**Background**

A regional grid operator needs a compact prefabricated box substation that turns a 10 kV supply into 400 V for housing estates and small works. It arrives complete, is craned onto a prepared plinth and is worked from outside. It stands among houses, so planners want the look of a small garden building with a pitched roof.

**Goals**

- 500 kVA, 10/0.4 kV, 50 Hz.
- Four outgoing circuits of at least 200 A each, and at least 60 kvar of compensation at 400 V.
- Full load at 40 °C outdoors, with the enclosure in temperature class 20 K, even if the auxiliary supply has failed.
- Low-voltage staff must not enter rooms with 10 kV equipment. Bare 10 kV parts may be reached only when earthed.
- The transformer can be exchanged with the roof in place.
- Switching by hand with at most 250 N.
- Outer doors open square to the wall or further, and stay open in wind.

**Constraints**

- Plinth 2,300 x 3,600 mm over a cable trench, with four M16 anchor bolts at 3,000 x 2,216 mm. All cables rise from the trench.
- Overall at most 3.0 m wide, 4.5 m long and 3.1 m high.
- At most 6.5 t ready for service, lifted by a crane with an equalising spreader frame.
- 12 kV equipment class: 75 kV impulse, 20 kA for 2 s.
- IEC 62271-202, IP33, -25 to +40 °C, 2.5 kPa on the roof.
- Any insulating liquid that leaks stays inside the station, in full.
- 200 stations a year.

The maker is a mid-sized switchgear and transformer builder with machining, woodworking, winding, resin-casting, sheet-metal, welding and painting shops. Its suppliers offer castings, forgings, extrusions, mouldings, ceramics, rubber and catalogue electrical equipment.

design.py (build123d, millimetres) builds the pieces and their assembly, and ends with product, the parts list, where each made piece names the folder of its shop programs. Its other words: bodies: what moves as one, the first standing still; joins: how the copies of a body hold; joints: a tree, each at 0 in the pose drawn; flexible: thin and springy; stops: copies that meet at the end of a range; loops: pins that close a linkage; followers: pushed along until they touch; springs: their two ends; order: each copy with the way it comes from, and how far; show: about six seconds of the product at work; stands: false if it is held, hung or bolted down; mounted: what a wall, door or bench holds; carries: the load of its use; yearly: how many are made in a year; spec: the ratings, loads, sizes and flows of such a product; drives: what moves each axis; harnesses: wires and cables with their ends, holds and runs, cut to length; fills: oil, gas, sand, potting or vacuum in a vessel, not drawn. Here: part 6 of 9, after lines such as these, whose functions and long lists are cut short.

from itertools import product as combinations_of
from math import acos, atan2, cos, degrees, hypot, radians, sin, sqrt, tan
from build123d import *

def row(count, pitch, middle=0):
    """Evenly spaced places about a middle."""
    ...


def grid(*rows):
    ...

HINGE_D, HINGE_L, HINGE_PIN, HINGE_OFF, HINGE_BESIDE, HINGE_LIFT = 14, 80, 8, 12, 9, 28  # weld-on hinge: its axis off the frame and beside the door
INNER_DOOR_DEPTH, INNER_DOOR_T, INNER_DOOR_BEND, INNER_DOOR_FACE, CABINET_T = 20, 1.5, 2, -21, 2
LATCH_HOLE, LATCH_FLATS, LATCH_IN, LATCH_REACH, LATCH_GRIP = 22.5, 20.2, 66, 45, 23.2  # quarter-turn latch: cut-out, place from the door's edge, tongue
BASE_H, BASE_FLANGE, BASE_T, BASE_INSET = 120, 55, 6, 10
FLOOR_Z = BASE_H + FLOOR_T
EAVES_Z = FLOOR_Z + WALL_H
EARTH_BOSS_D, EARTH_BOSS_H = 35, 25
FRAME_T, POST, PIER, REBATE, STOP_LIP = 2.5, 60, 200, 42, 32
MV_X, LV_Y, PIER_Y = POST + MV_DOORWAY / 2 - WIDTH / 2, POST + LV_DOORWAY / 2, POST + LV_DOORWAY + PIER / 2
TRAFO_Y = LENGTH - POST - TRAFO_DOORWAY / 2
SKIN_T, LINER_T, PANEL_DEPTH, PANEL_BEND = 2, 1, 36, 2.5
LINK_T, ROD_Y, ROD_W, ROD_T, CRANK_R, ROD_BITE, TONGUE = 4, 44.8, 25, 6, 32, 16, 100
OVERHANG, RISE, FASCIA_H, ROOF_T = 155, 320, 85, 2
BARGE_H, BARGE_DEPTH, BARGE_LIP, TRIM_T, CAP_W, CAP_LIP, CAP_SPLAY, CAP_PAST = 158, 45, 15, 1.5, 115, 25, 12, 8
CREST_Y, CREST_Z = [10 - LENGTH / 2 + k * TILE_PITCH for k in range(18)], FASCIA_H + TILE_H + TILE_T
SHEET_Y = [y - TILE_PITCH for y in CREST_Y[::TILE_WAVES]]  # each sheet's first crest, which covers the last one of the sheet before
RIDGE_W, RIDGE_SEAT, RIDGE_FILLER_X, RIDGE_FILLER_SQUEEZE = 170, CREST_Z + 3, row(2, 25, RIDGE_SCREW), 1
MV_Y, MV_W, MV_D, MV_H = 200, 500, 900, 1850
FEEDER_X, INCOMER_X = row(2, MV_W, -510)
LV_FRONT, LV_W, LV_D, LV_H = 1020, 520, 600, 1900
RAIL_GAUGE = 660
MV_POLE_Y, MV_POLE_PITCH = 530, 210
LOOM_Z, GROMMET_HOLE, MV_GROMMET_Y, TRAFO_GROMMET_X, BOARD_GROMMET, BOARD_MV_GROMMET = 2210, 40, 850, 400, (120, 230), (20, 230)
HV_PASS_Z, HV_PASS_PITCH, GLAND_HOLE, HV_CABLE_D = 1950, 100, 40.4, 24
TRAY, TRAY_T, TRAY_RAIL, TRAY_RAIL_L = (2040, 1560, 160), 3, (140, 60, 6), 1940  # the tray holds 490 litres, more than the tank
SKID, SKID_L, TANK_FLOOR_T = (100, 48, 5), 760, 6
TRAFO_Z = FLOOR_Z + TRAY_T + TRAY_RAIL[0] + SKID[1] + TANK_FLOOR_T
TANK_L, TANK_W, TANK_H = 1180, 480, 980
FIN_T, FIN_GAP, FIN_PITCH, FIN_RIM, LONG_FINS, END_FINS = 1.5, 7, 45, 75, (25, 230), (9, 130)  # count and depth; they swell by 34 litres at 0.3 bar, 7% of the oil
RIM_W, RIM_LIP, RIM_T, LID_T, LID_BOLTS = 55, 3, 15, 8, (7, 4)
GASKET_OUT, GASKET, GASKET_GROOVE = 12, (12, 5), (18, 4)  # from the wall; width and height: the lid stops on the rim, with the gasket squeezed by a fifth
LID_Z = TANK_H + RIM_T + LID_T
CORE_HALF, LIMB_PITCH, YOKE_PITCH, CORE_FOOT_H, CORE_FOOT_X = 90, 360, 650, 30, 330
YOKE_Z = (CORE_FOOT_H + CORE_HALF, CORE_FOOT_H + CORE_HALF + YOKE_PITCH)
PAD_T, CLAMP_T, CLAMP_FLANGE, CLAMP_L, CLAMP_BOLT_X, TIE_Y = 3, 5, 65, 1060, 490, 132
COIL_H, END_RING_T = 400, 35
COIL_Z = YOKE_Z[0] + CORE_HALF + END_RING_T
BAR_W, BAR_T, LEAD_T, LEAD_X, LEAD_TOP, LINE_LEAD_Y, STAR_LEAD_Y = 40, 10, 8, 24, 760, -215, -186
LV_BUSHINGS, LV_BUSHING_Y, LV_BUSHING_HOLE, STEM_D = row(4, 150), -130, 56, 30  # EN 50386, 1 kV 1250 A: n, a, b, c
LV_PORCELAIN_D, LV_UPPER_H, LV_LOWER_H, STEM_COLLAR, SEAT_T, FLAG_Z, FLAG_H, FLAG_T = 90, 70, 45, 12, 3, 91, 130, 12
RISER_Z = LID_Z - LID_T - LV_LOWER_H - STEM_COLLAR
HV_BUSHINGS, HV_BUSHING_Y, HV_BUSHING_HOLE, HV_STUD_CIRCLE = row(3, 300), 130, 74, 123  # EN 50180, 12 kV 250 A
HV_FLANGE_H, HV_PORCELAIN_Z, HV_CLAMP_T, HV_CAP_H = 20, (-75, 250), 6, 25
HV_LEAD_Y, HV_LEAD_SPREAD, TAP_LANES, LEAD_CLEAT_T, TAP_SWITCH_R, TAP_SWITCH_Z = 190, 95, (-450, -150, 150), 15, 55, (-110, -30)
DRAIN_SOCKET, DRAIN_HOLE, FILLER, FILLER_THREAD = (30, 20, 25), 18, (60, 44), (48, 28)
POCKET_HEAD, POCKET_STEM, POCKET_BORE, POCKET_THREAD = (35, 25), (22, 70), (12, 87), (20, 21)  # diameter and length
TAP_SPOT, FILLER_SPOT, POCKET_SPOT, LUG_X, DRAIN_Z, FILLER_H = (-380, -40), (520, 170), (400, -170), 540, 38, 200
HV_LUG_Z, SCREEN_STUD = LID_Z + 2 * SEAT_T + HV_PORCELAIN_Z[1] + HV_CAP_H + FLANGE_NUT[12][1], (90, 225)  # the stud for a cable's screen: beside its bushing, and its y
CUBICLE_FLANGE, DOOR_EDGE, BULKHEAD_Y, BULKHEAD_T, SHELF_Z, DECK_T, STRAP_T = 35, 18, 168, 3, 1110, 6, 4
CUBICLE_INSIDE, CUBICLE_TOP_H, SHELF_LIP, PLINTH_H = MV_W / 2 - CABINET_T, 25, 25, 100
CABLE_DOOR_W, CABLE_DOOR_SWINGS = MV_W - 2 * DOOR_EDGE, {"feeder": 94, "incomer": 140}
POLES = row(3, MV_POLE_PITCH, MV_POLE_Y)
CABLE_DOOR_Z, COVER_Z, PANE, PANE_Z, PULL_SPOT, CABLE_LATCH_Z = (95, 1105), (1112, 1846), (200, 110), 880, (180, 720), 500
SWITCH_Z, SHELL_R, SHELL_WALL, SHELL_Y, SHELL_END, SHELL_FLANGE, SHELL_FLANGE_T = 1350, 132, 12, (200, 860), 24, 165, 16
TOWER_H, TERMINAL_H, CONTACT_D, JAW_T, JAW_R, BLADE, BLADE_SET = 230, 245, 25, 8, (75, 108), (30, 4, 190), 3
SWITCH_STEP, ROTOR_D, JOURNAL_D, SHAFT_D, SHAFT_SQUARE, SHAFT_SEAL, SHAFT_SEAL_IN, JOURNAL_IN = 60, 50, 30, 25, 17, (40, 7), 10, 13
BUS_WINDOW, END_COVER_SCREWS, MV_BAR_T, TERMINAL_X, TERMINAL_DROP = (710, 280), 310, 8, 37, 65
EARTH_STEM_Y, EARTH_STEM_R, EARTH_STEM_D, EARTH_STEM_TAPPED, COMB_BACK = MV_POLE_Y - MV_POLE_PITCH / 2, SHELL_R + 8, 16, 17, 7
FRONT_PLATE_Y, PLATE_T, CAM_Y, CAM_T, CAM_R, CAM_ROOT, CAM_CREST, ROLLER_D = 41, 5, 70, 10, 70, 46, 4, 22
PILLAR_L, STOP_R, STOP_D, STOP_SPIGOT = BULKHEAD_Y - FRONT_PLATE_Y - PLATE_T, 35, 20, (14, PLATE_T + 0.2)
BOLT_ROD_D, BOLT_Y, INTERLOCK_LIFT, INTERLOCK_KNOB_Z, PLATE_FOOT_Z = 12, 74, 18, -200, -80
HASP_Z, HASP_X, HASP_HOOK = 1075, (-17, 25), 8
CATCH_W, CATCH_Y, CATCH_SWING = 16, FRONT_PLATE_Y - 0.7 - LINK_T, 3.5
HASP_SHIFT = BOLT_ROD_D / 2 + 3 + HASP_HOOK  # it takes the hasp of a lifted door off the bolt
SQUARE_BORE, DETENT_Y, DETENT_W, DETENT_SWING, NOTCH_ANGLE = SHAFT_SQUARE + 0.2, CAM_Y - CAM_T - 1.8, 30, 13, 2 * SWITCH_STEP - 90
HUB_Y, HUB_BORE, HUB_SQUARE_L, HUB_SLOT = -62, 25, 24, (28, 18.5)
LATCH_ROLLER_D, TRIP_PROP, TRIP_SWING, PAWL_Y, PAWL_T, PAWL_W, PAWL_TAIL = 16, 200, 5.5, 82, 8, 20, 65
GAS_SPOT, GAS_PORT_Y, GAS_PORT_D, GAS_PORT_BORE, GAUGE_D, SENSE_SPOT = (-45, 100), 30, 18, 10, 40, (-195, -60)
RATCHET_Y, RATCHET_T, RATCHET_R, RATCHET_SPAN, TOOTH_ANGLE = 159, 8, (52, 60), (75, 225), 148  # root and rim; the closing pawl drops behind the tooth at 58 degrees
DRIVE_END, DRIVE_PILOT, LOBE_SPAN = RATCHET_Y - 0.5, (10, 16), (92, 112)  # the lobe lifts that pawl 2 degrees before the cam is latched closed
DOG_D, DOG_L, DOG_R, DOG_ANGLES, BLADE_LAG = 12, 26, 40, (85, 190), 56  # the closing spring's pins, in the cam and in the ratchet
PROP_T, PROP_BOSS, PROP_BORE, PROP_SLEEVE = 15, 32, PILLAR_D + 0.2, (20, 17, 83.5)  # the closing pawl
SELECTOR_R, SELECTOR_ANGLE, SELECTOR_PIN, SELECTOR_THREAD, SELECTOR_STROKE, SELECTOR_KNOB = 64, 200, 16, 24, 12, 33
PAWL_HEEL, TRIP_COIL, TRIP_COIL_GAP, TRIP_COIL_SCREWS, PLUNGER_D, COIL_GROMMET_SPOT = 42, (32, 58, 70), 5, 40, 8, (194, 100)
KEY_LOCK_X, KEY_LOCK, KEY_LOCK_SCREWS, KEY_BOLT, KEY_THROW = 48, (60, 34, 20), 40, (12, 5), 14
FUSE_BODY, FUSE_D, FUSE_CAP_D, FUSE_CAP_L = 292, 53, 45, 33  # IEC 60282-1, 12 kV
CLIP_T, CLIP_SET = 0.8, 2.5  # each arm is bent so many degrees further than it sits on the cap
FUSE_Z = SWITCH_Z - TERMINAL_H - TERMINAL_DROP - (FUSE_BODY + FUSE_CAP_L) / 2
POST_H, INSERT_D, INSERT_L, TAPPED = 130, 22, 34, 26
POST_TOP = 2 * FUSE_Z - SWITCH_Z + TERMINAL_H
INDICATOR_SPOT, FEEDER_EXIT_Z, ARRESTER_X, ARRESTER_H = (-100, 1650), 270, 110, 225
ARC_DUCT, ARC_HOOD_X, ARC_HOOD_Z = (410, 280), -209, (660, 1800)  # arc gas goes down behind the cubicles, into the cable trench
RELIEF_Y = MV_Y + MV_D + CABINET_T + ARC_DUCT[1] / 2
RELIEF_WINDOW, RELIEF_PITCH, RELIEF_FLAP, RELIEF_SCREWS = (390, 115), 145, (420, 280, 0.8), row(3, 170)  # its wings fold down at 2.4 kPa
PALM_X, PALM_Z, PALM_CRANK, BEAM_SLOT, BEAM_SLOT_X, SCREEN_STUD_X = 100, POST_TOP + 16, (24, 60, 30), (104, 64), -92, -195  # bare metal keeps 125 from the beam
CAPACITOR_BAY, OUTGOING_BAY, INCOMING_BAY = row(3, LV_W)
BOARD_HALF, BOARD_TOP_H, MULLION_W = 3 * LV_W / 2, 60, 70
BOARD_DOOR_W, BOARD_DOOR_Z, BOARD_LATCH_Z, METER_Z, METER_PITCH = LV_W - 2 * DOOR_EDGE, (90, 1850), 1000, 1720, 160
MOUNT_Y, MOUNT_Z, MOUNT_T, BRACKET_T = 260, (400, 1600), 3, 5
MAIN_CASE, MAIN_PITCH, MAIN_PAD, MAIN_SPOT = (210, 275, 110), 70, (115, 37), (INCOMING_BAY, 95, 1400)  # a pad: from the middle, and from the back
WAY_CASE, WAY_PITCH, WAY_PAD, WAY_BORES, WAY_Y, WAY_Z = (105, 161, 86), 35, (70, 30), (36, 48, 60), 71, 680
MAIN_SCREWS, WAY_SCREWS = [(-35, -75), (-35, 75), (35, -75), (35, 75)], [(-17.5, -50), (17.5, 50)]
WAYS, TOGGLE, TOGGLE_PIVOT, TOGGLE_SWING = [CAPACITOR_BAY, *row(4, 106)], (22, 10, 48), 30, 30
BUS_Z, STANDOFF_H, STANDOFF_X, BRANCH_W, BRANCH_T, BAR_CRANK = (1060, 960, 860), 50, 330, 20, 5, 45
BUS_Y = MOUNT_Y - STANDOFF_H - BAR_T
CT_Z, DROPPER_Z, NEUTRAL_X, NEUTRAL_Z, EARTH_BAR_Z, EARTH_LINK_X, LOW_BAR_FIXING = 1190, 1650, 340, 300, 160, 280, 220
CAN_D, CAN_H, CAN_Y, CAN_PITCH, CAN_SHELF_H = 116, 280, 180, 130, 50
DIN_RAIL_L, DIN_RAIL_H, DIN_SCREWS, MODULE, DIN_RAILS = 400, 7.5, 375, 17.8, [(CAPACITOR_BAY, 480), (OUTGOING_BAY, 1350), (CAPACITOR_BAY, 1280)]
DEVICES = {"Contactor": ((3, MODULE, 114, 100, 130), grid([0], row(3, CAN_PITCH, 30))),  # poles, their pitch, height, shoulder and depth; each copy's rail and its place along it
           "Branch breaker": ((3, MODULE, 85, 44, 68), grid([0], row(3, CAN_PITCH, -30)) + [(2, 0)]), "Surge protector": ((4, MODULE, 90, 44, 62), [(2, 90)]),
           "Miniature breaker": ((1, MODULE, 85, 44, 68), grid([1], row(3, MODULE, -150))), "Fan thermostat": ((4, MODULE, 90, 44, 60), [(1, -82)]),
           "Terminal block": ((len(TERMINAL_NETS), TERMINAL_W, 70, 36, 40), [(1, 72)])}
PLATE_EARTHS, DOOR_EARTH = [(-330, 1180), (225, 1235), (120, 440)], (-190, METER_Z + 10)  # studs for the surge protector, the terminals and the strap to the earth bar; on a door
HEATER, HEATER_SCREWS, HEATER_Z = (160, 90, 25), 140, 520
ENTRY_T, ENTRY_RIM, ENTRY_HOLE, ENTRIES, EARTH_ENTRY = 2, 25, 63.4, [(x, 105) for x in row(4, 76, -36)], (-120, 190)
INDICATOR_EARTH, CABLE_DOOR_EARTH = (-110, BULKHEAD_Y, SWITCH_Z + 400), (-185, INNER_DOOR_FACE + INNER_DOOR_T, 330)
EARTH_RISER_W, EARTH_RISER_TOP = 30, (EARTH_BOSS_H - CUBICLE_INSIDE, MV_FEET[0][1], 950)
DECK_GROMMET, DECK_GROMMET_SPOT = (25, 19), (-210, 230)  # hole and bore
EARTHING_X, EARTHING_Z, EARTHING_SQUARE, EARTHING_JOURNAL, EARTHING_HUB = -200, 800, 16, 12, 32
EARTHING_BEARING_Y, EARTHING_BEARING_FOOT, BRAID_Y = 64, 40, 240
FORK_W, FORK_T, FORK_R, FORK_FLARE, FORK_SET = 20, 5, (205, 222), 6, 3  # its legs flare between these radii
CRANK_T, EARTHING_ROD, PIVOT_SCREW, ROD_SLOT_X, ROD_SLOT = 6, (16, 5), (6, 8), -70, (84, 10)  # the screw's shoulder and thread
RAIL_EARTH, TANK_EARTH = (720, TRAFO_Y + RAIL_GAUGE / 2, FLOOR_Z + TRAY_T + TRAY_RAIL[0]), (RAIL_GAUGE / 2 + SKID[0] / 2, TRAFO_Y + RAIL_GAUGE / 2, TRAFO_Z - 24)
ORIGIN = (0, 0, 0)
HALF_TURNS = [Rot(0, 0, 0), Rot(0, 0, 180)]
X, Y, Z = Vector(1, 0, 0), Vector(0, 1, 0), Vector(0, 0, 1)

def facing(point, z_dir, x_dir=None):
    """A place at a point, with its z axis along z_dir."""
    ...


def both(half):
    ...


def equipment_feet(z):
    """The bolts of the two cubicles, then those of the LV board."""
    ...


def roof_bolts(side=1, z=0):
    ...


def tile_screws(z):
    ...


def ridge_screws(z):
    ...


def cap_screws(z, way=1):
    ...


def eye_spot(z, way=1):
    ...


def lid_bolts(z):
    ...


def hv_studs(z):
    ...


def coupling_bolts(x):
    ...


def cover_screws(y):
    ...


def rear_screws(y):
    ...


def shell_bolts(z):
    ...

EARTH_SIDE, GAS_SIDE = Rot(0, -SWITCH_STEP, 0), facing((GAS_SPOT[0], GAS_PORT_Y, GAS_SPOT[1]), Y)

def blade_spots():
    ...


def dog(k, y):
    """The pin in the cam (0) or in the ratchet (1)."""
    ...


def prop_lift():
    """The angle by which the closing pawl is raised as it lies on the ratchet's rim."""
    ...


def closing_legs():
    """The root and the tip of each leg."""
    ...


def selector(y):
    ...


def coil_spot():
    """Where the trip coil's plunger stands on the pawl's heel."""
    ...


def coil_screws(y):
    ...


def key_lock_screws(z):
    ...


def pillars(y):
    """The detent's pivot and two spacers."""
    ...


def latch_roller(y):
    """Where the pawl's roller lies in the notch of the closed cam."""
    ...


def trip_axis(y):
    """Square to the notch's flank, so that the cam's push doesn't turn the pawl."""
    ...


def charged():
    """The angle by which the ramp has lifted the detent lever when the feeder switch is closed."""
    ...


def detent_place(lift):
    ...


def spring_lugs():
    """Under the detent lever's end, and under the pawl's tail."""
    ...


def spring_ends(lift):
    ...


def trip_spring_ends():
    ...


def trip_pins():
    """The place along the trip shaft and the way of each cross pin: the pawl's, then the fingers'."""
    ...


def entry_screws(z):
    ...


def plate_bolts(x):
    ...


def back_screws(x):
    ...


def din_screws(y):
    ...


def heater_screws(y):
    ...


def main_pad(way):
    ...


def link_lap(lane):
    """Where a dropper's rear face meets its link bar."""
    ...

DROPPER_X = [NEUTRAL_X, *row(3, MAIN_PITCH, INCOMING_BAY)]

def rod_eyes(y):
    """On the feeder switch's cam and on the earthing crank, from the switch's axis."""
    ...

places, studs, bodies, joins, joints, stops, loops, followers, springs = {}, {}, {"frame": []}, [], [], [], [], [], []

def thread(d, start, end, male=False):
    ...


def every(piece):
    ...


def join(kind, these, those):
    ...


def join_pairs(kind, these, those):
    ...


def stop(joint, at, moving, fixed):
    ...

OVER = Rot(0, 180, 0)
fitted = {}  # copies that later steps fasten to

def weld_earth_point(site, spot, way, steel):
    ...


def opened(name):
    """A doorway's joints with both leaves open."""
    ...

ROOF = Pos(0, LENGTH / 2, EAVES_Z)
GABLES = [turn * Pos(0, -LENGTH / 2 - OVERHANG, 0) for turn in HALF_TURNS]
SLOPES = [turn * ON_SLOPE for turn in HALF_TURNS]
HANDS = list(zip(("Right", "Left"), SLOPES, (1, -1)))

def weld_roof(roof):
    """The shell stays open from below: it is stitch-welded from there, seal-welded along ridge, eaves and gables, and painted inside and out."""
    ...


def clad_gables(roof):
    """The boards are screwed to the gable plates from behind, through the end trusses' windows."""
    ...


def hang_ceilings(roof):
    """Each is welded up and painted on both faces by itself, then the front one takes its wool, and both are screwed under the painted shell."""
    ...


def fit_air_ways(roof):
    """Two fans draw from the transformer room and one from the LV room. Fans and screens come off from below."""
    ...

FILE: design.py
def tile_roof(roof):
    """The sheets slide on the battens under their wide washers; the ridge cap's screws pass through its fillers."""
    slopes = [roof.within(place) for place in SLOPES]
    for slope in slopes:
        sheets = []
        for piece, y in zip(("First tile sheet", *["Tile sheet"] * 3, "Last tile sheet"), SHEET_Y):
            sheets += slope.fit(piece, (0, y, FASCIA_H), Z * 40, X * 40 + Z * 80)
        slope.fasten("Tile screw", tile_screws(CREST_Z), Z, 80)
        slope.fit("Ridge filler", (0, 0, FASCIA_H), Z * 80, glue=sheets)
    roof.fit("Ridge cap", ORIGIN, Z * 100)
    for slope in slopes:
        slope.fasten("Ridge screw", ridge_screws(RIDGE_SEAT + TRIM_T), Z, 80)


def cap_gables(roof):
    """Each pair of caps is welded at the apex and painted, and goes on over the ends of tiles and ridge cap."""
    for k, place in enumerate(GABLES, 1):
        pair, caps = roof.aside(place), []
        for hand, slope, _ in HANDS:
            caps += pair.within(slope).fit(f"{hand} barge cap", ORIGIN, *[X * 50] * len(caps), weld=caps)
        roof.bring(f"barge caps {k}", pair, Z * 100)
        for _, slope, way in HANDS:
            roof.within(place * slope).fasten("Trim screw", cap_screws(BARGE_H + TRIM_T, way), Z)
            roof.within(place * slope).fasten("Boss plug", [eye_spot(BARGE_H + TRIM_T, way)], Z)


def build_roof(site):
    """The roof is finished on trestles and craned on by four eye bolts. Its pins drop into the corner posts, and it is bolted from inside, through the wall tops."""
    roof = site.aside(ROOF)
    for stage in (weld_roof, clad_gables, hang_ceilings, fit_air_ways, tile_roof, cap_gables):
        stage(roof)
    site.bring("roof", roof, Z * 300)
    for side in both(1):
        heads = [facing((x, y, -SKIN_T if x < 0 and y < 0 else -FRAME_T), -Z) for x, y, _ in roof_bolts(side)]
        site.within(ROOF).fit("Roof bolt", heads, -Z * 35, -X * side * 70)


TAP_SWITCH = "off-circuit tap switch 10 kV 63 A, 3-phase, 5 places, with detent and lid gasket"


def weld_tank(tank):
    floor = tank.fit("Tank floor", ORIGIN)
    fitted["skids"] = tank.fit("Tank skid", [(x, 0, -TANK_FLOOR_T - SKID[1]) for x in both(RAIL_GAUGE / 2)], -Z * 50, weld=floor)
    weld_earth_point(tank, Vector(TANK_EARTH) - tank.place.position, X, fitted["skids"][1])
    ends = [tank.within(Rot(0, 0, turn)).fit(piece, (0, TANK_L / 2, 0), Y * 50, weld=floor)[0] for piece, turn in zip(("End fin wall", "Plain fin wall"), both(90))]
    sides = [tank.within(turn).fit("Long fin wall", (0, TANK_W / 2, 0), Y * 50, weld=floor + ends)[0] for turn in HALF_TURNS]
    tank.fit("Tank rim", (0, 0, TANK_H), Z * 50, weld=ends + sides)
    tank.fit("Lid gasket", (0, 0, TANK_H + RIM_T - GASKET_GROOVE[1]), Z * 50)
    tank.fasten("Drain socket", [(TANK_L / 2 + FIN_T, 0, DRAIN_Z)], X, weld=ends[:1])
    tank.fasten("Drain valve", [(TANK_L / 2 + FIN_T + DRAIN_SOCKET[2], 0, DRAIN_Z)], X, 150)


def wind_coil(coil):
    low = coil.fit("LV winding", ORIGIN)  # the tubes are wound one over the other, and bond when their resin-dotted paper is baked
    leads = [coil.fit(piece, (x, 0, COIL_H), Z * 30, weld=low)[0] for piece, x in (("Line lead", LEAD_X), ("Star lead", -LEAD_X))]
    coil.fit("Coil former", ORIGIN, -Z * 450, glue=low)
    barrier = coil.fit("Coil barrier", ORIGIN, -Z * 450, glue=low)
    high = coil.fit("HV winding", ORIGIN, -Z * 450, glue=barrier)
    coil.fit("Coil end ring", OVER, -Z * 50, glue=low + high)
    coil.fit("Coil end ring", (0, 0, COIL_H), Z * 150, glue=low + high)
    return leads


def clamp_yoke(core, yoke, z):
    for turn in HALF_TURNS:
        side = core.within(turn * Pos(0, 0, z))
        side.fit("Yoke pad", ORIGIN, Z * 250, glue=yoke)
        side.fit("Yoke clamp", ORIGIN, Z * 250)


def bolt_yoke(core, z):
    face = CORE_HALF + PAD_T + CLAMP_T
    core.fasten("Yoke bolt", [(x, face, z) for x in both(CLAMP_BOLT_X)], Y, 250)
    core.fasten("Nut M16", [(x, -face, z) for x in both(CLAMP_BOLT_X)], -Y)


def stack_core(core):
    low, high = YOKE_Z
    yoke = core.fit("Core yoke", (0, 0, low))
    clamp_yoke(core, yoke, low)
    bolt_yoke(core, low)
    core.fit("Core foot", [(x, 0, 0) for x in both(CORE_FOOT_X)], -Z * 50)
    core.fasten("Bolt M10x30", grid(both(CORE_FOOT_X), both(TIE_Y), [CORE_FOOT_H + CLAMP_T]), Z)
    middle = (low + high) / 2
    limbs = core.fit("Centre limb", Pos(0, 0, middle) * Rot(0, 90, 0), Z * 200, glue=yoke)
    limbs += core.fit("Outer limb", [Pos(side * LIMB_PITCH, 0, middle) * Rot(0, -90 * side, 0) for side in both(1)], Z * 200, glue=yoke)
    leads = []
    for phase, x in zip("ABC", row(3, LIMB_PITCH)):
        coil = core.aside(Pos(x, 0, COIL_Z))
        leads.append(wind_coil(coil))
        core.bring(f"coil {phase}", coil, Z * 750)
    clamp_yoke(core, core.fit("Core yoke", Pos(0, 0, high) * OVER, Z * 200, glue=limbs), high)
    ties = grid(both(LIMB_PITCH / 2), both(TIE_Y))
    core.fasten("Coil tie rod", [(x, y, middle + 260) for x, y in ties], Z, 750)
    core.fasten("Nut M12", [(x, y, high - CORE_HALF + CLAMP_T) for x, y in ties], Z)
    core.fasten("Nut M12", [(x, y, low + CORE_HALF - CLAMP_T) for x, y in ties], -Z)
    core.fit("Lead cleat", (0, 0, high + CORE_HALF), Z * 50)
    bolt_through(core, "Bolt M12x40", [(x, TIE_Y, high + CORE_HALF + LEAD_CLEAT_T) for x in both(LIMB_PITCH / 2)], Z, LEAD_CLEAT_T + CLAMP_T)
    return leads


def dress_lid(lid):
    plate = lid.fit("Tank lid", ORIGIN)
    lid.fit("Bushing plate", (0, LV_BUSHING_Y, 0), Z * 50, weld=plate)
    lid.fit("Core hanger", [(x, 0, -LID_T) for x in both(CLAMP_BOLT_X)], -Z * 50, weld=plate)
    lid.fit("Lid lug", [(x, 0, 0) for x in both(LUG_X)], Z * 50, weld=plate)
    lid.fit("Filler pipe", (*FILLER_SPOT, 0), Z * 50, weld=plate)
    lid.fit("Thermometer pocket", (*POCKET_SPOT, 0), Z * 100, weld=plate)
    lid.fit("Bushing stud", [Pos(x, HV_BUSHING_Y, 0) * Pos(p) for x in HV_BUSHINGS for p in hv_studs(0)], Z * 50, weld=plate)
    for phase, x in zip("ABC", HV_BUSHINGS):
        lid.stud(f"transformer {phase}", (x + SCREEN_STUD[0], SCREEN_STUD[1], 0), Z, plate)
    for x in HV_BUSHINGS:
        bushing, top = lid.within(Pos(x, HV_BUSHING_Y, SEAT_T)), HV_PORCELAIN_Z[1]
        bushing.fit("HV bushing gasket", (0, 0, -SEAT_T), Z * 80)
        bushing.fit("HV porcelain", ORIGIN, Z * 150)
        for turn in HALF_TURNS:
            bushing.within(turn).fit("HV bushing clamp", (0, 0, HV_FLANGE_H), Z * 30, Y * 90)
            bushing.within(turn).fit("Nut M10", hv_studs(HV_FLANGE_H + HV_CLAMP_T)[:2], Z * 25, Y * 60)
        bushing.fit("HV stem", ORIGIN, -Z * 420)
        for piece, z in (("HV stem seal", top), ("HV cap", top + SEAT_T), ("Nut M12", top + SEAT_T + HV_CAP_H)):
            bushing.fit(piece, (0, 0, z), Z * 80)
    for piece, z, way in (("LV bushing gasket", 0, Z), ("LV outer porcelain", SEAT_T, Z), ("LV inner porcelain", -LID_T, -Z), ("LV stem", 0, -Z),
                          ("LV stem seal", SEAT_T + LV_UPPER_H, Z), ("Stem nut", 2 * SEAT_T + LV_UPPER_H, Z), ("LV flag", FLAG_Z, Z)):
        lid.fit(piece, [(x, LV_BUSHING_Y, z) for x in LV_BUSHINGS], way * 220)
    tap = (*TAP_SPOT, 0)
    lid.step(lid.put("Tap switch", tap) + lid.put("Tap knob", tap, "tap switch"), -Z * 100)
    lid.fit("Tap switch nut", tap, Z * 80)
    lid.joint("tap switch", "hinge", "frame", tap, Z, both(60), holds_by=["Tap switch-1", "Tap knob-1"])
    lid.fit("Oil thermometer", (*POCKET_SPOT, POCKET_HEAD[1]), Z * 120)
    lid.fit("Oil gauge", (*FILLER_SPOT, FILLER_H), Z * 50)
    risers = [lid.fit(piece, (0, 0, -LID_Z), -Z * 50, -Y * 150)[0] for piece in ("Star bar", "Riser A", "Riser B", "Riser C")]
    lid.fasten("Stem nut", [(x, LV_BUSHING_Y, RISER_Z - LID_Z - LEAD_T) for x in LV_BUSHINGS], -Z)
    return risers


def weld_oil_tray(site):
    pan = site.fit("Oil tray", (0, TRAFO_Y, FLOOR_Z), Z * 50, weld=fitted["rear floor"])
    fitted["rails"] = site.fit("Transformer rail", [Pos(0, TRAFO_Y, FLOOR_Z + TRAY_T) * turn * Pos(0, RAIL_GAUGE / 2, 0) for turn in HALF_TURNS], Z * 200, weld=pan)


def build_transformer(site):
    unit = site.aside(Pos(0, TRAFO_Y, TRAFO_Z))
    core, lid = unit.aside(), unit.aside(Pos(0, 0, LID_Z))
    weld_tank(unit)
    leads = stack_core(core)
    star, *risers = dress_lid(lid)
    core.bring("lid", lid, Z * 300)
    bolt_yoke(core, YOKE_Z[1])
    join("solder", [star], [lead for _, lead in leads])
    join_pairs("solder", risers, [lead for lead, _ in leads])
    unit.bring("core and coils", core, Z * 1100)
    unit.fasten("Bolt M10x25", lid_bolts(LID_Z), Z)
    site.bring("transformer", unit, Z * 25, -X * 2000)
    for turn in HALF_TURNS:
        rail = site.within(Pos(0, TRAFO_Y, FLOOR_Z + TRAY_T + TRAY_RAIL[0]) * turn * Pos(0, RAIL_GAUGE / 2, 0))
        rail.fit("Bolt M16x30", [facing((x, 0, -TRAY_RAIL[2]), -Z) for x in both(RAIL_GAUGE / 2)], -Z * 45, Y * 250)
        rail.fit("Nut M16", [(x, 0, SKID[2]) for x in both(RAIL_GAUGE / 2)], Z * 35, Y * 250)


def hinge_spots(width, heights):
    return [(-width / 2 - HINGE_BESIDE, -HINGE_OFF, z) for z in (heights[0] + 180, heights[1] - 180)]


def start_door(site, piece, body, width, heights):
    """An inner door with the upper halves of its hinges, on its left edge."""
    door = site.aside(body=body)
    sheet = door.fit(piece, ORIGIN)
    door.fit("Hinge socket half", hinge_spots(width, heights), -X * 30, weld=sheet)
    return door, sheet


def weld_hinge_pins(site, width, heights, post):
    site.fit("Hinge pin half", hinge_spots(width, heights), -Z * HINGE_LIFT, -Y * 100, weld=[post])


def hang_door(site, door, sheet, width, heights, latch_z, after, swing, shift=0, key=None):
    """It gets its quarter-turn latch, and is lowered onto the hinge pins. One with a hasp comes in shifted to the side; key is what must move before a lock's key is free."""
    latch, spot = door.body + " latch", facing((width / 2 - LATCH_IN - shift, INNER_DOOR_FACE, latch_z), -Y)
    case, plug, tongue = ("Gate lock body", "Gate lock barrel", "Gate lock tongue") if key else ("Latch body", "Latch knob", "Latch tongue")
    unit = door.put(case, spot) + door.put(plug, spot, latch)
    door.step(unit, -Y * 40)
    door.fit(tongue, spot, Y * 30, body=latch)
    join("snap", unit[:1], sheet)
    door.joint(latch, "hinge", door.body, spot.position, Y, (0, 90), holds_by=unit, **({"after": key} if key else {}))
    site.bring(door.body, door, Z * HINGE_LIFT, *([X * shift] if shift else []), -Y * 200)  # the fitter hangs it ajar, a cable door with its switch earthed
    site.joint(door.body, "hinge", "frame", hinge_spots(width, heights)[0], -Z, (0, swing), after={**after, latch: 90})


def bolt_down(site, feet, grip, *then):
    site.fit("Bolt M10x25", [Vector(p) + Z * (FLOOR_Z + grip) for p in feet], Z * 130, *then)
    site.fasten("Nut M10", [Vector(p) + Z * BASE_H for p in feet], -Z)


def fit_glands(site, spots, way, sheet):
    glands = site.fasten("Cable gland", spots, way, 130)
    site.fasten("Gland nut", [Vector(s) - way * sheet for s in spots], -way, 50)
    return glands

def cast_switch(switch, name):
    """The sealed three-position switch, about its rotor's axis. The contacts are brazed, laid in the mould and cast in."""
    poles, upper, rotor = [Pos(0, y, 0) for y in POLES], switch.aside(), switch.aside(body=name)
    stems = switch.fit("Cable contact stem", [p * OVER for p in poles])
    join_pairs("solder", switch.fit("Contact horn", [p * OVER for p in poles], Z * 30), stems)  # silver-brazed by torch, like the earth stem
    lower = switch.fit("Lower switch shell", OVER, -Z * 300, overmould=stems)
    cast_in = rotor.put("Switch shaft", ORIGIN) + rotor.put("Switch blade", blade_spots())
    rotor.step(cast_in)
    rotor.fit("Switch rotor", ORIGIN, X * 100, overmould=cast_in)
    rotor.fasten("Shaft seal", [(0, SHELL_Y[0] + SHAFT_SEAL_IN, 0)], -Y, 200, body="frame")
    switch.bring(f"{name} rotor", rotor, Z * 200)
    comb = upper.fit("Earth comb", poles[1] * EARTH_SIDE)
    stems = upper.within(EARTH_SIDE).fit("Earth stem", (0, EARTH_STEM_Y, 0), Z * 30, solder=comb) + upper.fit("Busbar contact", poles, Z * 30)
    stems += upper.fit("Gas port", GAS_SIDE, -Y * 30)
    upper.fit("Upper switch shell", ORIGIN, Z * 300, overmould=stems, glue=lower)
    upper.within(EARTH_SIDE).fasten("Bolt M8x12", [(0, EARTH_STEM_Y, EARTH_STEM_R)], Z)
    switch.bring(f"{name} upper shell", upper, Z * 200)


def hook_spring(site, piece, ends, body):
    low, high = ends
    spring = site.fit(piece, facing(low, (high - low).normalized(), Y), Y * (28 - low.Y), Z * SHELF_LIP, -Y * 100)
    springs.append({"copy": spring[0], "from": ["frame", site.point(low)], "to": [body, site.point(high)]})


def fit_trip(axis, kind):
    """The knob turns the pawl out of the cam's notch. In the feeder so does the trip coil, or the striker of a blown fuse, which lifts its finger."""
    trip = axis.aside(body=f"{kind} trip")
    (y, way), *others = trip_pins()
    shaft = trip.fit("Trip shaft", trip_axis(0))
    pawl = trip.fit("Trip pawl", trip_axis(PAWL_Y), -Y * 80)
    trip.fasten("Spring pin", [trip_axis(y)], way, press=shaft + pawl)
    fitted["latch roller"] = trip.fasten("Latch roller", [latch_roller(PAWL_Y)], -Y)
    axis.bring(trip.body, trip, -Y * (MV_D + 50))
    for y, way in others if kind == "feeder" else []:
        finger = axis.fit("Trip finger", trip_axis(y), Y * (MV_D + 50 - y), body=trip.body)
        axis.fasten("Spring pin", [trip_axis(y)], way, body=trip.body, press=shaft + finger)
    hook_spring(axis, "Trip spring", trip_spring_ends(), trip.body)
    axis.joint(trip.body, "hinge", "frame", trip_axis(FRONT_PLATE_Y + PLATE_T / 2), Y, (0, TRIP_SWING))


def unlatched(kind):
    return {f"{kind} trip": TRIP_SWING, f"{kind} selector": SELECTOR_STROKE}


def earthed(kind):
    return {**unlatched(kind), f"{kind} switch": 2 * SWITCH_STEP}


def fit_closing_drive(axis, kind):
    """While the lever closes the cam, the closing pawl holds the blades open and the torsion spring is wound. At the end of the stroke the lobe lifts the pawl, and the spring throws them shut."""
    name, blades, prop, pivot = f"{kind} switch", f"{kind} blades", f"{kind} closing pawl", pillars(DRIVE_END - CRANK_T)[0]
    wheel, drive = axis.aside(body=blades), axis.aside(body=name)
    ratchet = wheel.fit("Blade ratchet", (0, RATCHET_Y, 0))
    pin = wheel.fasten("Dog pin", [dog(1, RATCHET_Y + RATCHET_T)], -Y, press=ratchet)
    axis.bring(f"{kind} ratchet", wheel, -Y * 200)
    pawl = axis.fit("Closing pawl", Pos(pivot) * Rot(0, -prop_lift(), 0), -Y * 200, body=prop)
    axis.fasten("Pawl sleeve", pillars(DRIVE_END - CRANK_T - 0.3)[:1], -Y, 200)
    shaft = drive.fit("Drive shaft", ORIGIN)
    crank = drive.fit("Drive crank", (0, DRIVE_END, 0), Y * 40, weld=shaft)
    axis.bring(f"{kind} drive", drive, -Y * 200)
    spring, tips = axis.fit("Closing spring", ORIGIN, -Y * 200, body=name), [axis.point(tip) for _, tip in closing_legs()]
    springs.append({"copy": spring[0], "from": [name, tips[0]], "to": [blades, tips[1]]})
    axis.joint(blades, "hinge", name, (0, DRIVE_END + DRIVE_PILOT[1] / 2, 0), Y, (0, BLADE_LAG))
    stop(blades, 0, pin, crank)
    axis.joint(prop, "hinge", "frame", Y * PROP_T / 2 + pivot, -Y, (-prop_lift() - 1, 1))
    followers.append({"joint": prop, "between": pawl + ratchet, "toward": -1})


def fit_front_plate(axis, kind):
    front_plate, spot = axis.aside(), coil_spot()
    fitted[kind, "plate"] = front_plate.fit("Mechanism plate", ORIGIN)
    front_plate.fasten("Selector boss", [selector(FRONT_PLATE_Y + PLATE_T)], Y, weld=fitted[kind, "plate"])
    if kind == "feeder":
        plunger = front_plate.put("Trip plunger", Pos(spot), "trip plunger")
        front_plate.step(front_plate.put("Trip coil", Pos(spot)) + plunger, Y * 40)
        front_plate.fasten("Screw M5x10", [spot + screw for screw in coil_screws(FRONT_PLATE_Y)], -Y)
        axis.joint("trip plunger", "slide", "frame", spot + Z * TRIP_COIL[2] / 2, -Z, (0, TRIP_COIL_GAP))
        followers.append({"joint": "trip plunger", "between": plunger + every("Trip pawl")[-1:], "toward": 1})
    axis.bring(f"{kind} plate", front_plate, -Y * 150)


def fit_mechanism(axis, kind):
    """Closing charges the opening spring on the cam's ramp, and the trip pawl holds it. From open the sprung roller snaps the cam on to earth, once the selector is pulled."""
    name, lever, gate, lift = f"{kind} switch", f"{kind} detent", f"{kind} selector", charged()
    fit_closing_drive(axis, kind)
    disc = axis.aside(body=name)
    cam = disc.fit("Trip cam", (0, CAM_Y, 0))
    disc.fasten("Dog pin", [dog(0, CAM_Y)], Y, press=cam)
    axis.bring(f"{kind} cam", disc, -Y * 150)
    detent = axis.aside(detent_place(lift), lever)
    detent.fit("Detent lever", ORIGIN)
    roller = detent.fasten("Detent roller", [(0, CAM_T, 0)], Y)
    axis.bring(lever, detent, -Y * 150)
    axis.fasten("Detent sleeve", pillars(DETENT_Y - 0.2)[:1], -Y, 100)
    hook_spring(axis, "Opening spring", spring_ends(lift), lever)
    fit_front_plate(axis, kind)
    axis.fasten("Bolt M8x20", pillars(FRONT_PLATE_Y), -Y, 100)
    fitted[kind, "catch"] = axis.fit("Door catch", (0, CATCH_Y, -STOP_R), Z * 75, -Y * 100, body=f"{kind} catch")
    axis.fasten("Shoulder screw", [(0, BULKHEAD_Y - PILLAR_L - STOP_SPIGOT[1], -STOP_R)], -Y, 100)
    hub = axis.aside(body=name)
    sleeve = hub.fit("Operating hub", ORIGIN)
    hub.fit("Position flag", (0, 4, 0), -Y * 80, weld=sleeve)
    axis.bring(f"{kind} hub", hub, -Y * 150)
    axis.fasten("Bolt M10x20", [(0, CAM_Y - HUB_SQUARE_L, 0)], -Y, 150, body=name)
    axis.fasten("Gas gauge", [GAS_SIDE.position], -Y, 80)
    seat = facing(selector(FRONT_PLATE_Y), -Y)
    plunger = axis.put("Earth selector", seat) + axis.put("Selector pin", seat, gate)
    axis.step(plunger, -Y * 100)
    axis.joint(gate, "slide", "frame", seat.position, -Y, (0, SELECTOR_STROKE), holds_by=plunger)
    axis.joint(name, "hinge", "frame", (0, FRONT_PLATE_Y + PLATE_T / 2, 0), Y, (0, 2 * SWITCH_STEP), holds_by=fitted["latch roller"] + cam, after=unlatched(kind))
    axis.joint(lever, "hinge", "frame", pillars(DETENT_Y + CAM_T / 2)[0], -Y, (-lift - 1, DETENT_SWING - lift))
    followers.append({"joint": lever, "between": roller + cam, "toward": -1})
    for end in (0, 2 * SWITCH_STEP):
        stop(name, end, cam, every("Stop pillar")[-1:])
    stop(f"{kind} trip", 0, fitted["latch roller"], cam)


def fit_fuses(cubicle):
    for k, y in reversed(list(enumerate(POLES))):
        pole, post = cubicle.within(Pos(0, y, 0)), cubicle.aside(Pos(0, y, POST_TOP))
        inserts = post.fit("Insulator insert", [Pos(0, 0, 0), Pos(0, 0, -POST_H) * OVER])
        post.fit("Post insulator", (0, 0, -POST_H), X * 100, overmould=inserts)
        post.fit("MV terminal", Rot(180, 0, 0), Z * 30)
        post.fit("Cable palm", (0, 0, MV_BAR_T), Z * 30)
        post.fasten("Bolt M12x30", [(0, 0, 2 * MV_BAR_T)], Z)
        pole.bring(f"fuse base {k + 1}", post, Z * 10, -Y * MV_D)
        pole.fasten("Bolt M12x20", [(0, 0, POST_TOP - POST_H - BULKHEAD_T)], -Z, 80)
        caps = row(2, FUSE_BODY + FUSE_CAP_L, FUSE_Z)
        fitted["clips", y] = pole.fit("Fuse clip", [(0, 0, z) for z in caps], X * 50, -Y * MV_D)
        pole.fasten("Bolt M12x25", [(CLIP_T - TERMINAL_X, 0, z) for z in caps], X, 120)
        pole.fasten("Nut M12", [(-TERMINAL_X - MV_BAR_T, 0, z) for z in caps], -X)


def fit_earthing_switch(cubicle, axis):
    """Three forks earth the transformer's side of the fuses; a rod from the cam swings them in as the feeder switch earths the other side."""
    shaft, (near, far) = cubicle.aside(Pos(EARTHING_X, 0, EARTHING_Z), "earthing switch"), (CAM_Y + CAM_T, CAM_Y + CAM_T + PIVOT_SCREW[0])
    bar = shaft.fit("Earthing shaft", ORIGIN)
    shaft.fit("Earthing crank", (0, far, 0), -Y * 60, weld=bar)
    shaft.fit("Earthing fork", [(0, y, 0) for y in POLES], -Z * 30)
    shaft.fasten("Bolt M8x20", [(0, y, -EARTHING_SQUARE / 2 - FORK_T) for y in POLES], -Z, 250)
    shaft.fasten("Bolt M8x16", [(0, BRAID_Y, EARTHING_SQUARE / 2)], Z)
    cubicle.bring(shaft.body, shaft, Y * 20, X * 10, Y * MV_D)
    shaft.joint(shaft.body, "hinge", "frame", (0, EARTHING_BEARING_Y - STRAP_T / 2, 0), -Y)
    link, (high, low) = "earthing rod", rod_eyes((near + far) / 2)
    along = (low - high).normalized()
    axis.fit("Earthing rod", facing(high, Y, along), along * 208, X * 60, -Y * 150, body=link)
    axis.fit("Pivot screw", facing(rod_eyes(near)[0], Y), Y * 20, -Z * 35, -X * 170, -Y * 150, body="feeder switch")
    axis.fasten("Pivot screw", rod_eyes(far)[1:], -Y, 120, body=shaft.body)
    axis.joint(link, "hinge", "feeder switch", high, Y)
    loops.append({"between": [link, shaft.body], "at": axis.point(low), "axis": axis.way(Y)})


def weld_cubicle(cubicle, kind):
    floor = cubicle.fit("Gland plate", ORIGIN)
    sides = cubicle.fit("Cubicle left side", ORIGIN, -X * 100, weld=floor)
    cubicle.fasten("Earth boss", [-X * EARTH_BOSS_H + EARTH_RISER_TOP], X, weld=sides)
    if kind == "feeder":
        cubicle.fit("Earthing bearing", (EARTHING_X, EARTHING_BEARING_Y, EARTHING_Z), X * 50, weld=sides)
    inner = cubicle.fit("Switch deck", (0, 0, SWITCH_Z - SHELL_FLANGE_T), X * 100)
    for phase, y in zip("CBA", POLES):
        beam = Pos(0, y, POST_TOP - POST_H) * HALF_TURNS[kind == "feeder"]
        inner += cubicle.fit("Support beam", beam, X * 100)
        face, way = (-BULKHEAD_T, -Z) if kind == "feeder" else (0, Z)
        cubicle.within(beam).stud(f"{kind} {phase}", (SCREEN_STUD_X, 0, face), way, inner[-1:])
    inner += cubicle.fit("Bulkhead", ORIGIN, X * 100)
    axis, fitted[kind, "bulkhead"] = cubicle.within(Pos(0, 0, SWITCH_Z)), inner[-1:]
    axis.fasten("Mechanism pillar", pillars(BULKHEAD_Y), -Y, weld=inner[-1:])
    axis.fasten("Stop pillar", [(0, BULKHEAD_Y, -STOP_R)], -Y, weld=inner[-1:])
    axis.fit("Spring lug", spring_lugs()[:1], Z * 50, weld=inner[-1:])
    cubicle.stud(f"{kind} indicator", INDICATOR_EARTH, -Y, inner[-1:])
    sides += cubicle.fit("Cubicle right side", ORIGIN, X * 100, weld=floor)
    join("weld", inner, sides)
    cubicle.fit("Cubicle roof", Pos(0, 0, MV_H) * OVER, Z * 60, weld=sides)
    weld_hinge_pins(cubicle, CABLE_DOOR_W, CABLE_DOOR_Z, sides[0])


def fit_back(cubicle, kind):
    """The back sheet carries its share of the arc duct."""
    back = cubicle.aside(Pos(0, MV_D + CABINET_T, 0))
    sheet = back.fit(f"{kind.capitalize()} back", (0, -CABINET_T, 0))
    if kind == "feeder":
        back.fit("Arc hood end", (ARC_HOOD_X, 0, 0), -X * 50, weld=sheet + back.fit("Arc hood", ORIGIN, Y * 50, weld=sheet))
    else:
        back.fit("Arc duct lid", (0, 0, ARC_HOOD_Z[1]), Z * 50, weld=sheet + back.fit("Arc duct", ORIGIN, Y * 50, weld=sheet))
    cubicle.bring(f"{kind} back", back, Y * 50)


def build_cubicle(site, kind, x):
    cubicle, name = site.aside(Pos(x, MV_Y, FLOOR_Z)), f"{kind} switch"
    axis = cubicle.within(Pos(0, 0, SWITCH_Z))
    switch = axis.aside()
    weld_cubicle(cubicle, kind)
    axis.fasten("Grommet", [(SENSE_SPOT[0], BULKHEAD_Y + 0.5, SENSE_SPOT[1])], -Y, snap=every("Bulkhead")[-1:])
    axis.fasten("Deck grommet", [(*DECK_GROMMET_SPOT, -SHELL_FLANGE_T)], Z, snap=every("Switch deck")[-1:])
    cubicle.fasten("Roof grommet", [(*COIL_GROMMET_SPOT, MV_H)], Z, snap=every("Cubicle roof")[-1:])
    cubicle.fit("Cubicle earth bar", ORIGIN, X * 42, -Y * 45, -X * 22, Z * (PLINTH_H + 5), -Y * 100)
    cubicle.fasten("Bolt M12x25", [X * BRANCH_T + EARTH_RISER_TOP], X)
    cast_switch(switch, f"{kind} blades")
    cubicle.bring(name, switch, Y * MV_D)
    axis.fasten("Bolt M6x40", shell_bolts(SHELL_FLANGE_T), Z, 60)
    axis.fit("MV terminal", [(0, y, -TERMINAL_H) for y in POLES], -Z * 30, -Y * MV_D)
    axis.fit("Bolt M12x25", [facing((0, y, -TERMINAL_H - MV_BAR_T), -Z) for y in POLES], -Z * 100, -Y * MV_D)
    if kind == "feeder":
        fit_fuses(cubicle)
        axis.fit("MV busbar", [(MV_W / 2, y, TERMINAL_H) for y in POLES], X * 300)
    else:
        cubicle.fit("Surge arrester", [(ARRESTER_X, y, POST_TOP - POST_H) for y in POLES], Z * 10, -Y * MV_D)
        cubicle.fasten("Bolt M12x20", [(ARRESTER_X, y, POST_TOP - POST_H - BULKHEAD_T) for y in POLES], -Z, 80)
    fit_trip(axis, kind)
    fit_mechanism(axis, kind)
    if kind == "feeder":
        fit_earthing_switch(cubicle, axis)
    fit_back(cubicle, kind)
    cubicle.fasten("Sheet screw", rear_screws(MV_D + CABINET_T), Y)
    if kind == "feeder":
        fitted["feeder glands"] = fit_glands(cubicle, [(x, MV_D + CABINET_T, FEEDER_EXIT_Z) for x in row(3, HV_PASS_PITCH)], Y, CABINET_T)
    return cubicle


def close_cubicle(cubicle, kind):
    """The interlock bolt rises out of the door's hasp only when the switch is earthed, and sinks out of the cam only when the door is shut."""
    interlock, catch, outward = f"{kind} interlock", f"{kind} catch", X if kind == "incomer" else -X
    axis, end = cubicle.within(Pos(0, 0, SWITCH_Z)), cubicle.within(facing(outward * MV_W / 2 + (0, MV_POLE_Y, SWITCH_Z + TERMINAL_H), outward))
    end.fit("Busbar end cover", ORIGIN, Z * 40)
    end.fasten("Sheet screw", [(0, y, CABINET_T) for y in both(END_COVER_SCREWS / 2)], Z)
    door, sheet = start_door(cubicle, "Cable door", f"{kind} door", CABLE_DOOR_W, CABLE_DOOR_Z)
    hasp = door.fit("Door hasp", (0, 0, HASP_Z), Y * 50, weld=sheet)
    door.fit("Door pull", (PULL_SPOT[0], INNER_DOOR_FACE, PULL_SPOT[1]), -Y * 30, weld=sheet)
    door.stud(door.body, CABLE_DOOR_EARTH, Y, sheet)
    door.fit("Inspection pane", (0, INNER_DOOR_FACE + INNER_DOOR_T, PANE_Z), Y * 40, glue=sheet)
    axis.fit("Interlock bolt", (0, BOLT_Y, 0), -Z * 200, -Y * 150, body=interlock)
    freed = {**opened("MV"), **earthed(kind), interlock: INTERLOCK_LIFT}
    hang_door(cubicle, door, sheet, CABLE_DOOR_W, CABLE_DOOR_Z, CABLE_LATCH_Z, freed, CABLE_DOOR_SWINGS[kind], HASP_SHIFT)
    axis.joint(interlock, "slide", "frame", (0, BOLT_Y, PLATE_FOOT_Z), Z, (0, INTERLOCK_LIFT), after=earthed(kind), holds_by="hand")  # by hand while the door is shut, then by the door catch
    fascia = cubicle.aside()
    cover = fascia.fit("Mechanism cover", ORIGIN)
    if kind == "feeder":
        seat = fascia.within(facing((KEY_LOCK_X, -CABINET_T, SWITCH_Z + INTERLOCK_KNOB_Z), -Y))
        lock = seat.put("Key lock", ORIGIN) + seat.put("Key bolt", ORIGIN, "gate key")
        seat.step(lock, Z * 40)
        seat.fasten("Screw M5x10", key_lock_screws(-CABINET_T), -Z)
        seat.joint("gate key", "slide", "frame", (-KEY_LOCK[0] / 3, KEY_BOLT[0] / 2, 1 + KEY_BOLT[1] / 2), -X, (0, KEY_THROW), holds_by=lock, after={**earthed(kind), interlock: INTERLOCK_LIFT})
    cubicle.bring(f"{kind} cover", fascia, -Y * 80)
    cubicle.fasten("Sheet screw", cover_screws(-CABINET_T), -Y)
    cubicle.fasten("Voltage indicator", [(INDICATOR_SPOT[0], -CABINET_T, INDICATOR_SPOT[1])], -Y, 80, snap=cover)
    knob = axis.fasten("Interlock knob", [(0, BOLT_Y - BOLT_ROD_D / 2, INTERLOCK_KNOB_Z)], -Y, 120, body=interlock)
    for end in (0, INTERLOCK_LIFT):
        stop(interlock, end, knob, cover)
    axis.joint(catch, "hinge", "frame", (0, CATCH_Y + LINK_T / 2, -STOP_R), -Y, (0, CATCH_SWING))
    followers.append({"joint": catch, "between": fitted[kind, "catch"] + hasp, "toward": 1})
    stop(catch, CATCH_SWING, fitted[kind, "catch"], fitted[kind, "bulkhead"])
    stop(f"{kind} trip", TRIP_SWING, axis.fasten("Trip knob", [(trip_axis(0).X, PAWL_Y, 0)], -Y, 120, body=f"{kind} trip"), fitted[kind, "plate"])


def install_switchgear(site):
    site.bring("feeder cubicle", build_cubicle(site, "feeder", FEEDER_X), Z * EAVES_Z)
    site.bring("incomer cubicle", build_cubicle(site, "incomer", INCOMER_X), X * 300, Z * EAVES_Z)
    bolt_down(site, equipment_feet(0)[:4], CABINET_T + BRANCH_T)
    site.fit("Relief flap", (INCOMER_X, RELIEF_Y, BASE_H), -Z * 50)
    site.fasten("Screw M5x10", [(INCOMER_X + x, RELIEF_Y, BASE_H - RELIEF_FLAP[2]) for x in RELIEF_SCREWS], -Z)
    fitted["supply glands"] = fit_glands(site, [(INCOMER_X, MV_Y + y, FLOOR_Z + CABINET_T) for y in POLES], Z, CABINET_T)
    for y in reversed(POLES):
        site.fit("HV fuse", (FEEDER_X, MV_Y + y, FLOOR_Z + FUSE_Z), X * 54, -Y * MV_D, snap=fitted["clips", y])
    pair = site.within(Pos((FEEDER_X + INCOMER_X) / 2, MV_Y, FLOOR_Z))
    for piece, way in (("Bolt M8x16", X), ("Nut M8", -X)):
        pair.fit(piece, [facing(p, way) for p in coupling_bolts(way.X * CABINET_T)], way * 70, -Y * 190)
    for x in both(MV_W / 2):
        pair.fit("Bolt M12x25", [(x, y, SWITCH_Z + TERMINAL_H + MV_BAR_T) for y in POLES], Z * 40, X * 1.2 * x)


MAIN_BREAKER, WAY_BREAKER = "moulded-case circuit breaker 800 A 400 V 50 kA, 3 poles", "moulded-case circuit breaker 250 A 400 V 36 kA, 3 poles"
BOARD = Pos(LV_FRONT, LV_Y, FLOOR_Z) * Rot(0, 0, 90)


def terminal_threads(pitch, pad, d):
    return [thread(d, (x, y, pad[1]), (x, y, pad[1] - 2 * d)) for x, y in grid(row(3, pitch), both(pad[0]))]


def bolt_through(site, piece, spots, way, grip, *then):
    """Bolts with their heads at the spots, and nuts behind the grip."""
    site.fit(piece, [facing(s, way) for s in spots], way * 50, *then)
    site.fit(piece.replace("Bolt", "Nut").split("x")[0], [facing(Vector(s) - way * grip, -way) for s in spots], -way * 25, *then)


def fit_breaker(site, kind, name, spot, depth, screws):
    seat, pivot = site.within(facing(spot, -Y)), (0, 0, depth - TOGGLE_PIVOT)
    unit = seat.put(f"{kind} breaker", ORIGIN) + seat.put(f"{kind} toggle", Pos(pivot) * Rot(-TOGGLE_SWING / 2, 0, 0), name)
    seat.step(unit, Z * 50)
    seat.fasten("Screw M5x25", [(x, y, 20) for x, y in screws], Z, depth + 10)
    seat.joint(name, "hinge", "frame", pivot, X, (0, TOGGLE_SWING), holds_by=unit)


def dress_plate(plate):
    sheet = plate.fit("Mounting plate", ORIGIN)
    for piece, spot in (("Main bracket", MAIN_SPOT), ("Outgoing bracket", (0, WAY_Y, WAY_Z)), ("Single bracket", (CAPACITOR_BAY, WAY_Y, WAY_Z))):
        plate.fit(piece, spot, -Y * 50, weld=sheet)
    for name, (x, z), way in zip(("surge protector", "terminals", "mounting plate"), PLATE_EARTHS, (-Y, -Y, Y)):
        plate.stud(name, way * MOUNT_T / 2 + (x, MOUNT_Y + MOUNT_T / 2, z), way, sheet)
    plate.fasten("Standoff insulator", grid(both(STANDOFF_X), [MOUNT_Y], BUS_Z), -Y)
    plate.fasten("Bolt M10x16", grid(both(STANDOFF_X), [MOUNT_Y + MOUNT_T], BUS_Z), Y)
    for phase, z in zip("ABC", BUS_Z):
        plate.fit(f"Busbar {phase}", (0, BUS_Y, z), -Y * 50)
    plate.fasten("Bolt M10x25", grid(both(STANDOFF_X), [BUS_Y], BUS_Z), -Y)
    fit_breaker(plate, "Main", "main breaker", MAIN_SPOT, MAIN_CASE[2], MAIN_SCREWS)
    for k, x in enumerate(WAYS):
        fit_breaker(plate, "Way", f"outgoing breaker {k}" if k else "capacitor breaker", (x, WAY_Y, WAY_Z), WAY_CASE[2], WAY_SCREWS)
    pad_y = main_pad(1)[0]
    for phase, z, shift, x in zip("ABC", BUS_Z, row(3, WAY_PITCH), DROPPER_X[1:]):
        plate.fit(f"Branch {phase}", [(way + shift, 0, 0) for way in WAYS], -Y * 250)
        plate.fasten("Bolt M8x16", [(way + shift, y - BRANCH_T, at) for way in WAYS for y, at in ((BUS_Y, z), (WAY_Y - WAY_PAD[1], WAY_Z + WAY_PAD[0]))], -Y, 80)
        bar = plate.aside(Pos(x, 0, 0))
        copper = bar.fit(f"Tail {phase}", ORIGIN)
        bar.fit("Current transformer", (0, pad_y - BAR_T / 2, CT_Z), Z * 150, clamp=copper)
        plate.bring(f"tail {phase}", bar, -Y * 250)
        plate.fit(f"Dropper {phase}", (x, 0, 0), Z * 80)
        plate.fasten("Bolt M12x30", [(x, pad_y - BAR_T, main_pad(way)[1]) for way in both(1)], -Y, 100)
        bolt_through(plate, "Bolt M12x40", [(x, BUS_Y - BAR_T, z)], -Y, 2 * BAR_T)
    plate.fasten("DIN rail", [(x, MOUNT_Y, z) for x, z in DIN_RAILS], -Y)
    plate.fasten("Screw M5x10", din_screws(MOUNT_Y - 1), -Y)
    for piece, (_, spots) in DEVICES.items():
        for k, x in spots:
            middle, z = DIN_RAILS[k]
            plate.fasten(piece, [(middle + x, MOUNT_Y - DIN_RAIL_H, z)], -Y, snap=[every("DIN rail")[k]])
    plate.fasten("Cabinet heater", [(INCOMING_BAY, MOUNT_Y, HEATER_Z)], -Y)
    plate.fasten("Screw M5x10", heater_screws(MOUNT_Y - 3), -Y)


def dress_back(back):
    front_face = link_lap(0)[0]
    back.fit("Board back", (0, LV_D, 0))
    back.fasten("Standoff insulator", grid(both(LOW_BAR_FIXING), [LV_D], [NEUTRAL_Z]), -Y)
    back.fasten("Bolt M10x16", grid(both(LOW_BAR_FIXING), [LV_D + CABINET_T], [NEUTRAL_Z]), Y)
    for piece, spot in (("Neutral bar", (0, LV_D - STANDOFF_H, NEUTRAL_Z)), ("Earth bar", (0, LV_D, EARTH_BAR_Z)), ("Neutral earth link", (EARTH_LINK_X, 0, 0)), ("Dropper N", (NEUTRAL_X, front_face, 0))):
        back.fit(piece, spot, -Y * 80)
    back.fasten("Bolt M10x25", grid(both(LOW_BAR_FIXING), [front_face], [NEUTRAL_Z]), -Y)
    bolt_through(back, "Bolt M10x25", grid(both(LOW_BAR_FIXING), [LV_D - BRANCH_T], [EARTH_BAR_Z]), -Y, BRANCH_T + CABINET_T)
    bolt_through(back, "Bolt M10x30", [(EARTH_LINK_X, LV_D - 2 * BRANCH_T, EARTH_BAR_Z)], -Y, 2 * BRANCH_T + CABINET_T)
    bolt_through(back, "Bolt M10x30", [(EARTH_LINK_X, front_face - BRANCH_T, NEUTRAL_Z)], -Y, BRANCH_T + BAR_T)
    bolt_through(back, "Bolt M12x40", [(NEUTRAL_X, front_face - BAR_T, NEUTRAL_Z)], -Y, 2 * BAR_T)


def weld_carcass(board):
    floor = board.fit("Board floor", ORIGIN)
    board.fit("Capacitor shelf", (CAPACITOR_BAY, CAN_Y, 0), Z * 150, weld=floor)
    ends = board.fit("Board left end", ORIGIN, -X * 100, weld=floor) + board.fit("Board right end", ORIGIN, X * 100, weld=floor)
    mullions = board.fit("Board mullion", [(x, 0, 0) for x in both(LV_W / 2)], -Y * 50, weld=floor)
    join_pairs("weld", mullions, board.fit("Board divider", [(x, 0, 0) for x in both(LV_W / 2)], Y * 100))
    fitted["board posts"] = posts = [ends[0], *mullions, ends[1]]
    board.fit("Board roof", Pos(0, 0, LV_H) * OVER, Z * 100, weld=posts)
    for x, post in zip(row(3, LV_W), posts):
        weld_hinge_pins(board.within(Pos(x, 0, 0)), BOARD_DOOR_W, BOARD_DOOR_Z, post)


def install_board(site):
    """The dressed mounting plate and back slide into the coated carcass from behind."""
    board = site.aside(BOARD)
    plate, back, cans = board.aside(), board.aside(), [(x, CAN_Y, CAN_SHELF_H) for x in row(3, CAN_PITCH, CAPACITOR_BAY)]
    weld_carcass(board)
    entry = board.fit("Cable entry plate", (0, 0, CABINET_T), Z * 150)
    board.fasten("Sheet screw", entry_screws(CABINET_T + ENTRY_T), Z)
    board.fasten("Blind grommet", [(*spot, CABINET_T + ENTRY_T) for spot in ENTRIES], Z, snap=entry)
    board.fasten("Grommet", [(*EARTH_ENTRY, CABINET_T + ENTRY_T)], Z, snap=entry)
    board.fasten("Grommet", [(*BOARD_GROMMET, LV_H), (*BOARD_MV_GROMMET, LV_H)], Z, snap=every("Board roof"))
    board.fit("Power capacitor", cans, Z * 100, Y * LV_D)
    board.fit("Nut M12", [facing(Vector(p) - Z * MOUNT_T, -Z) for p in cans], -Z * 20, Y * 100)
    dress_plate(plate)
    dress_back(back)
    for name, unit, piece, spots in (("mounting plate", plate, "Bolt M6x10", plate_bolts), ("board back", back, "Sheet screw", back_screws)):
        board.bring(name, unit, Y * (LV_D + 100))
        for side in both(1):
            board.fasten(piece, spots(side * BOARD_HALF), X * side)
    site.bring("LV board", board, Z * 15, Vector(-25, -8), Z * EAVES_Z)
    for foot, inward in zip(equipment_feet(0)[4:], (Y, -Y)):
        bolt_down(site, [foot], CABINET_T, inward * 100 + X * 50)
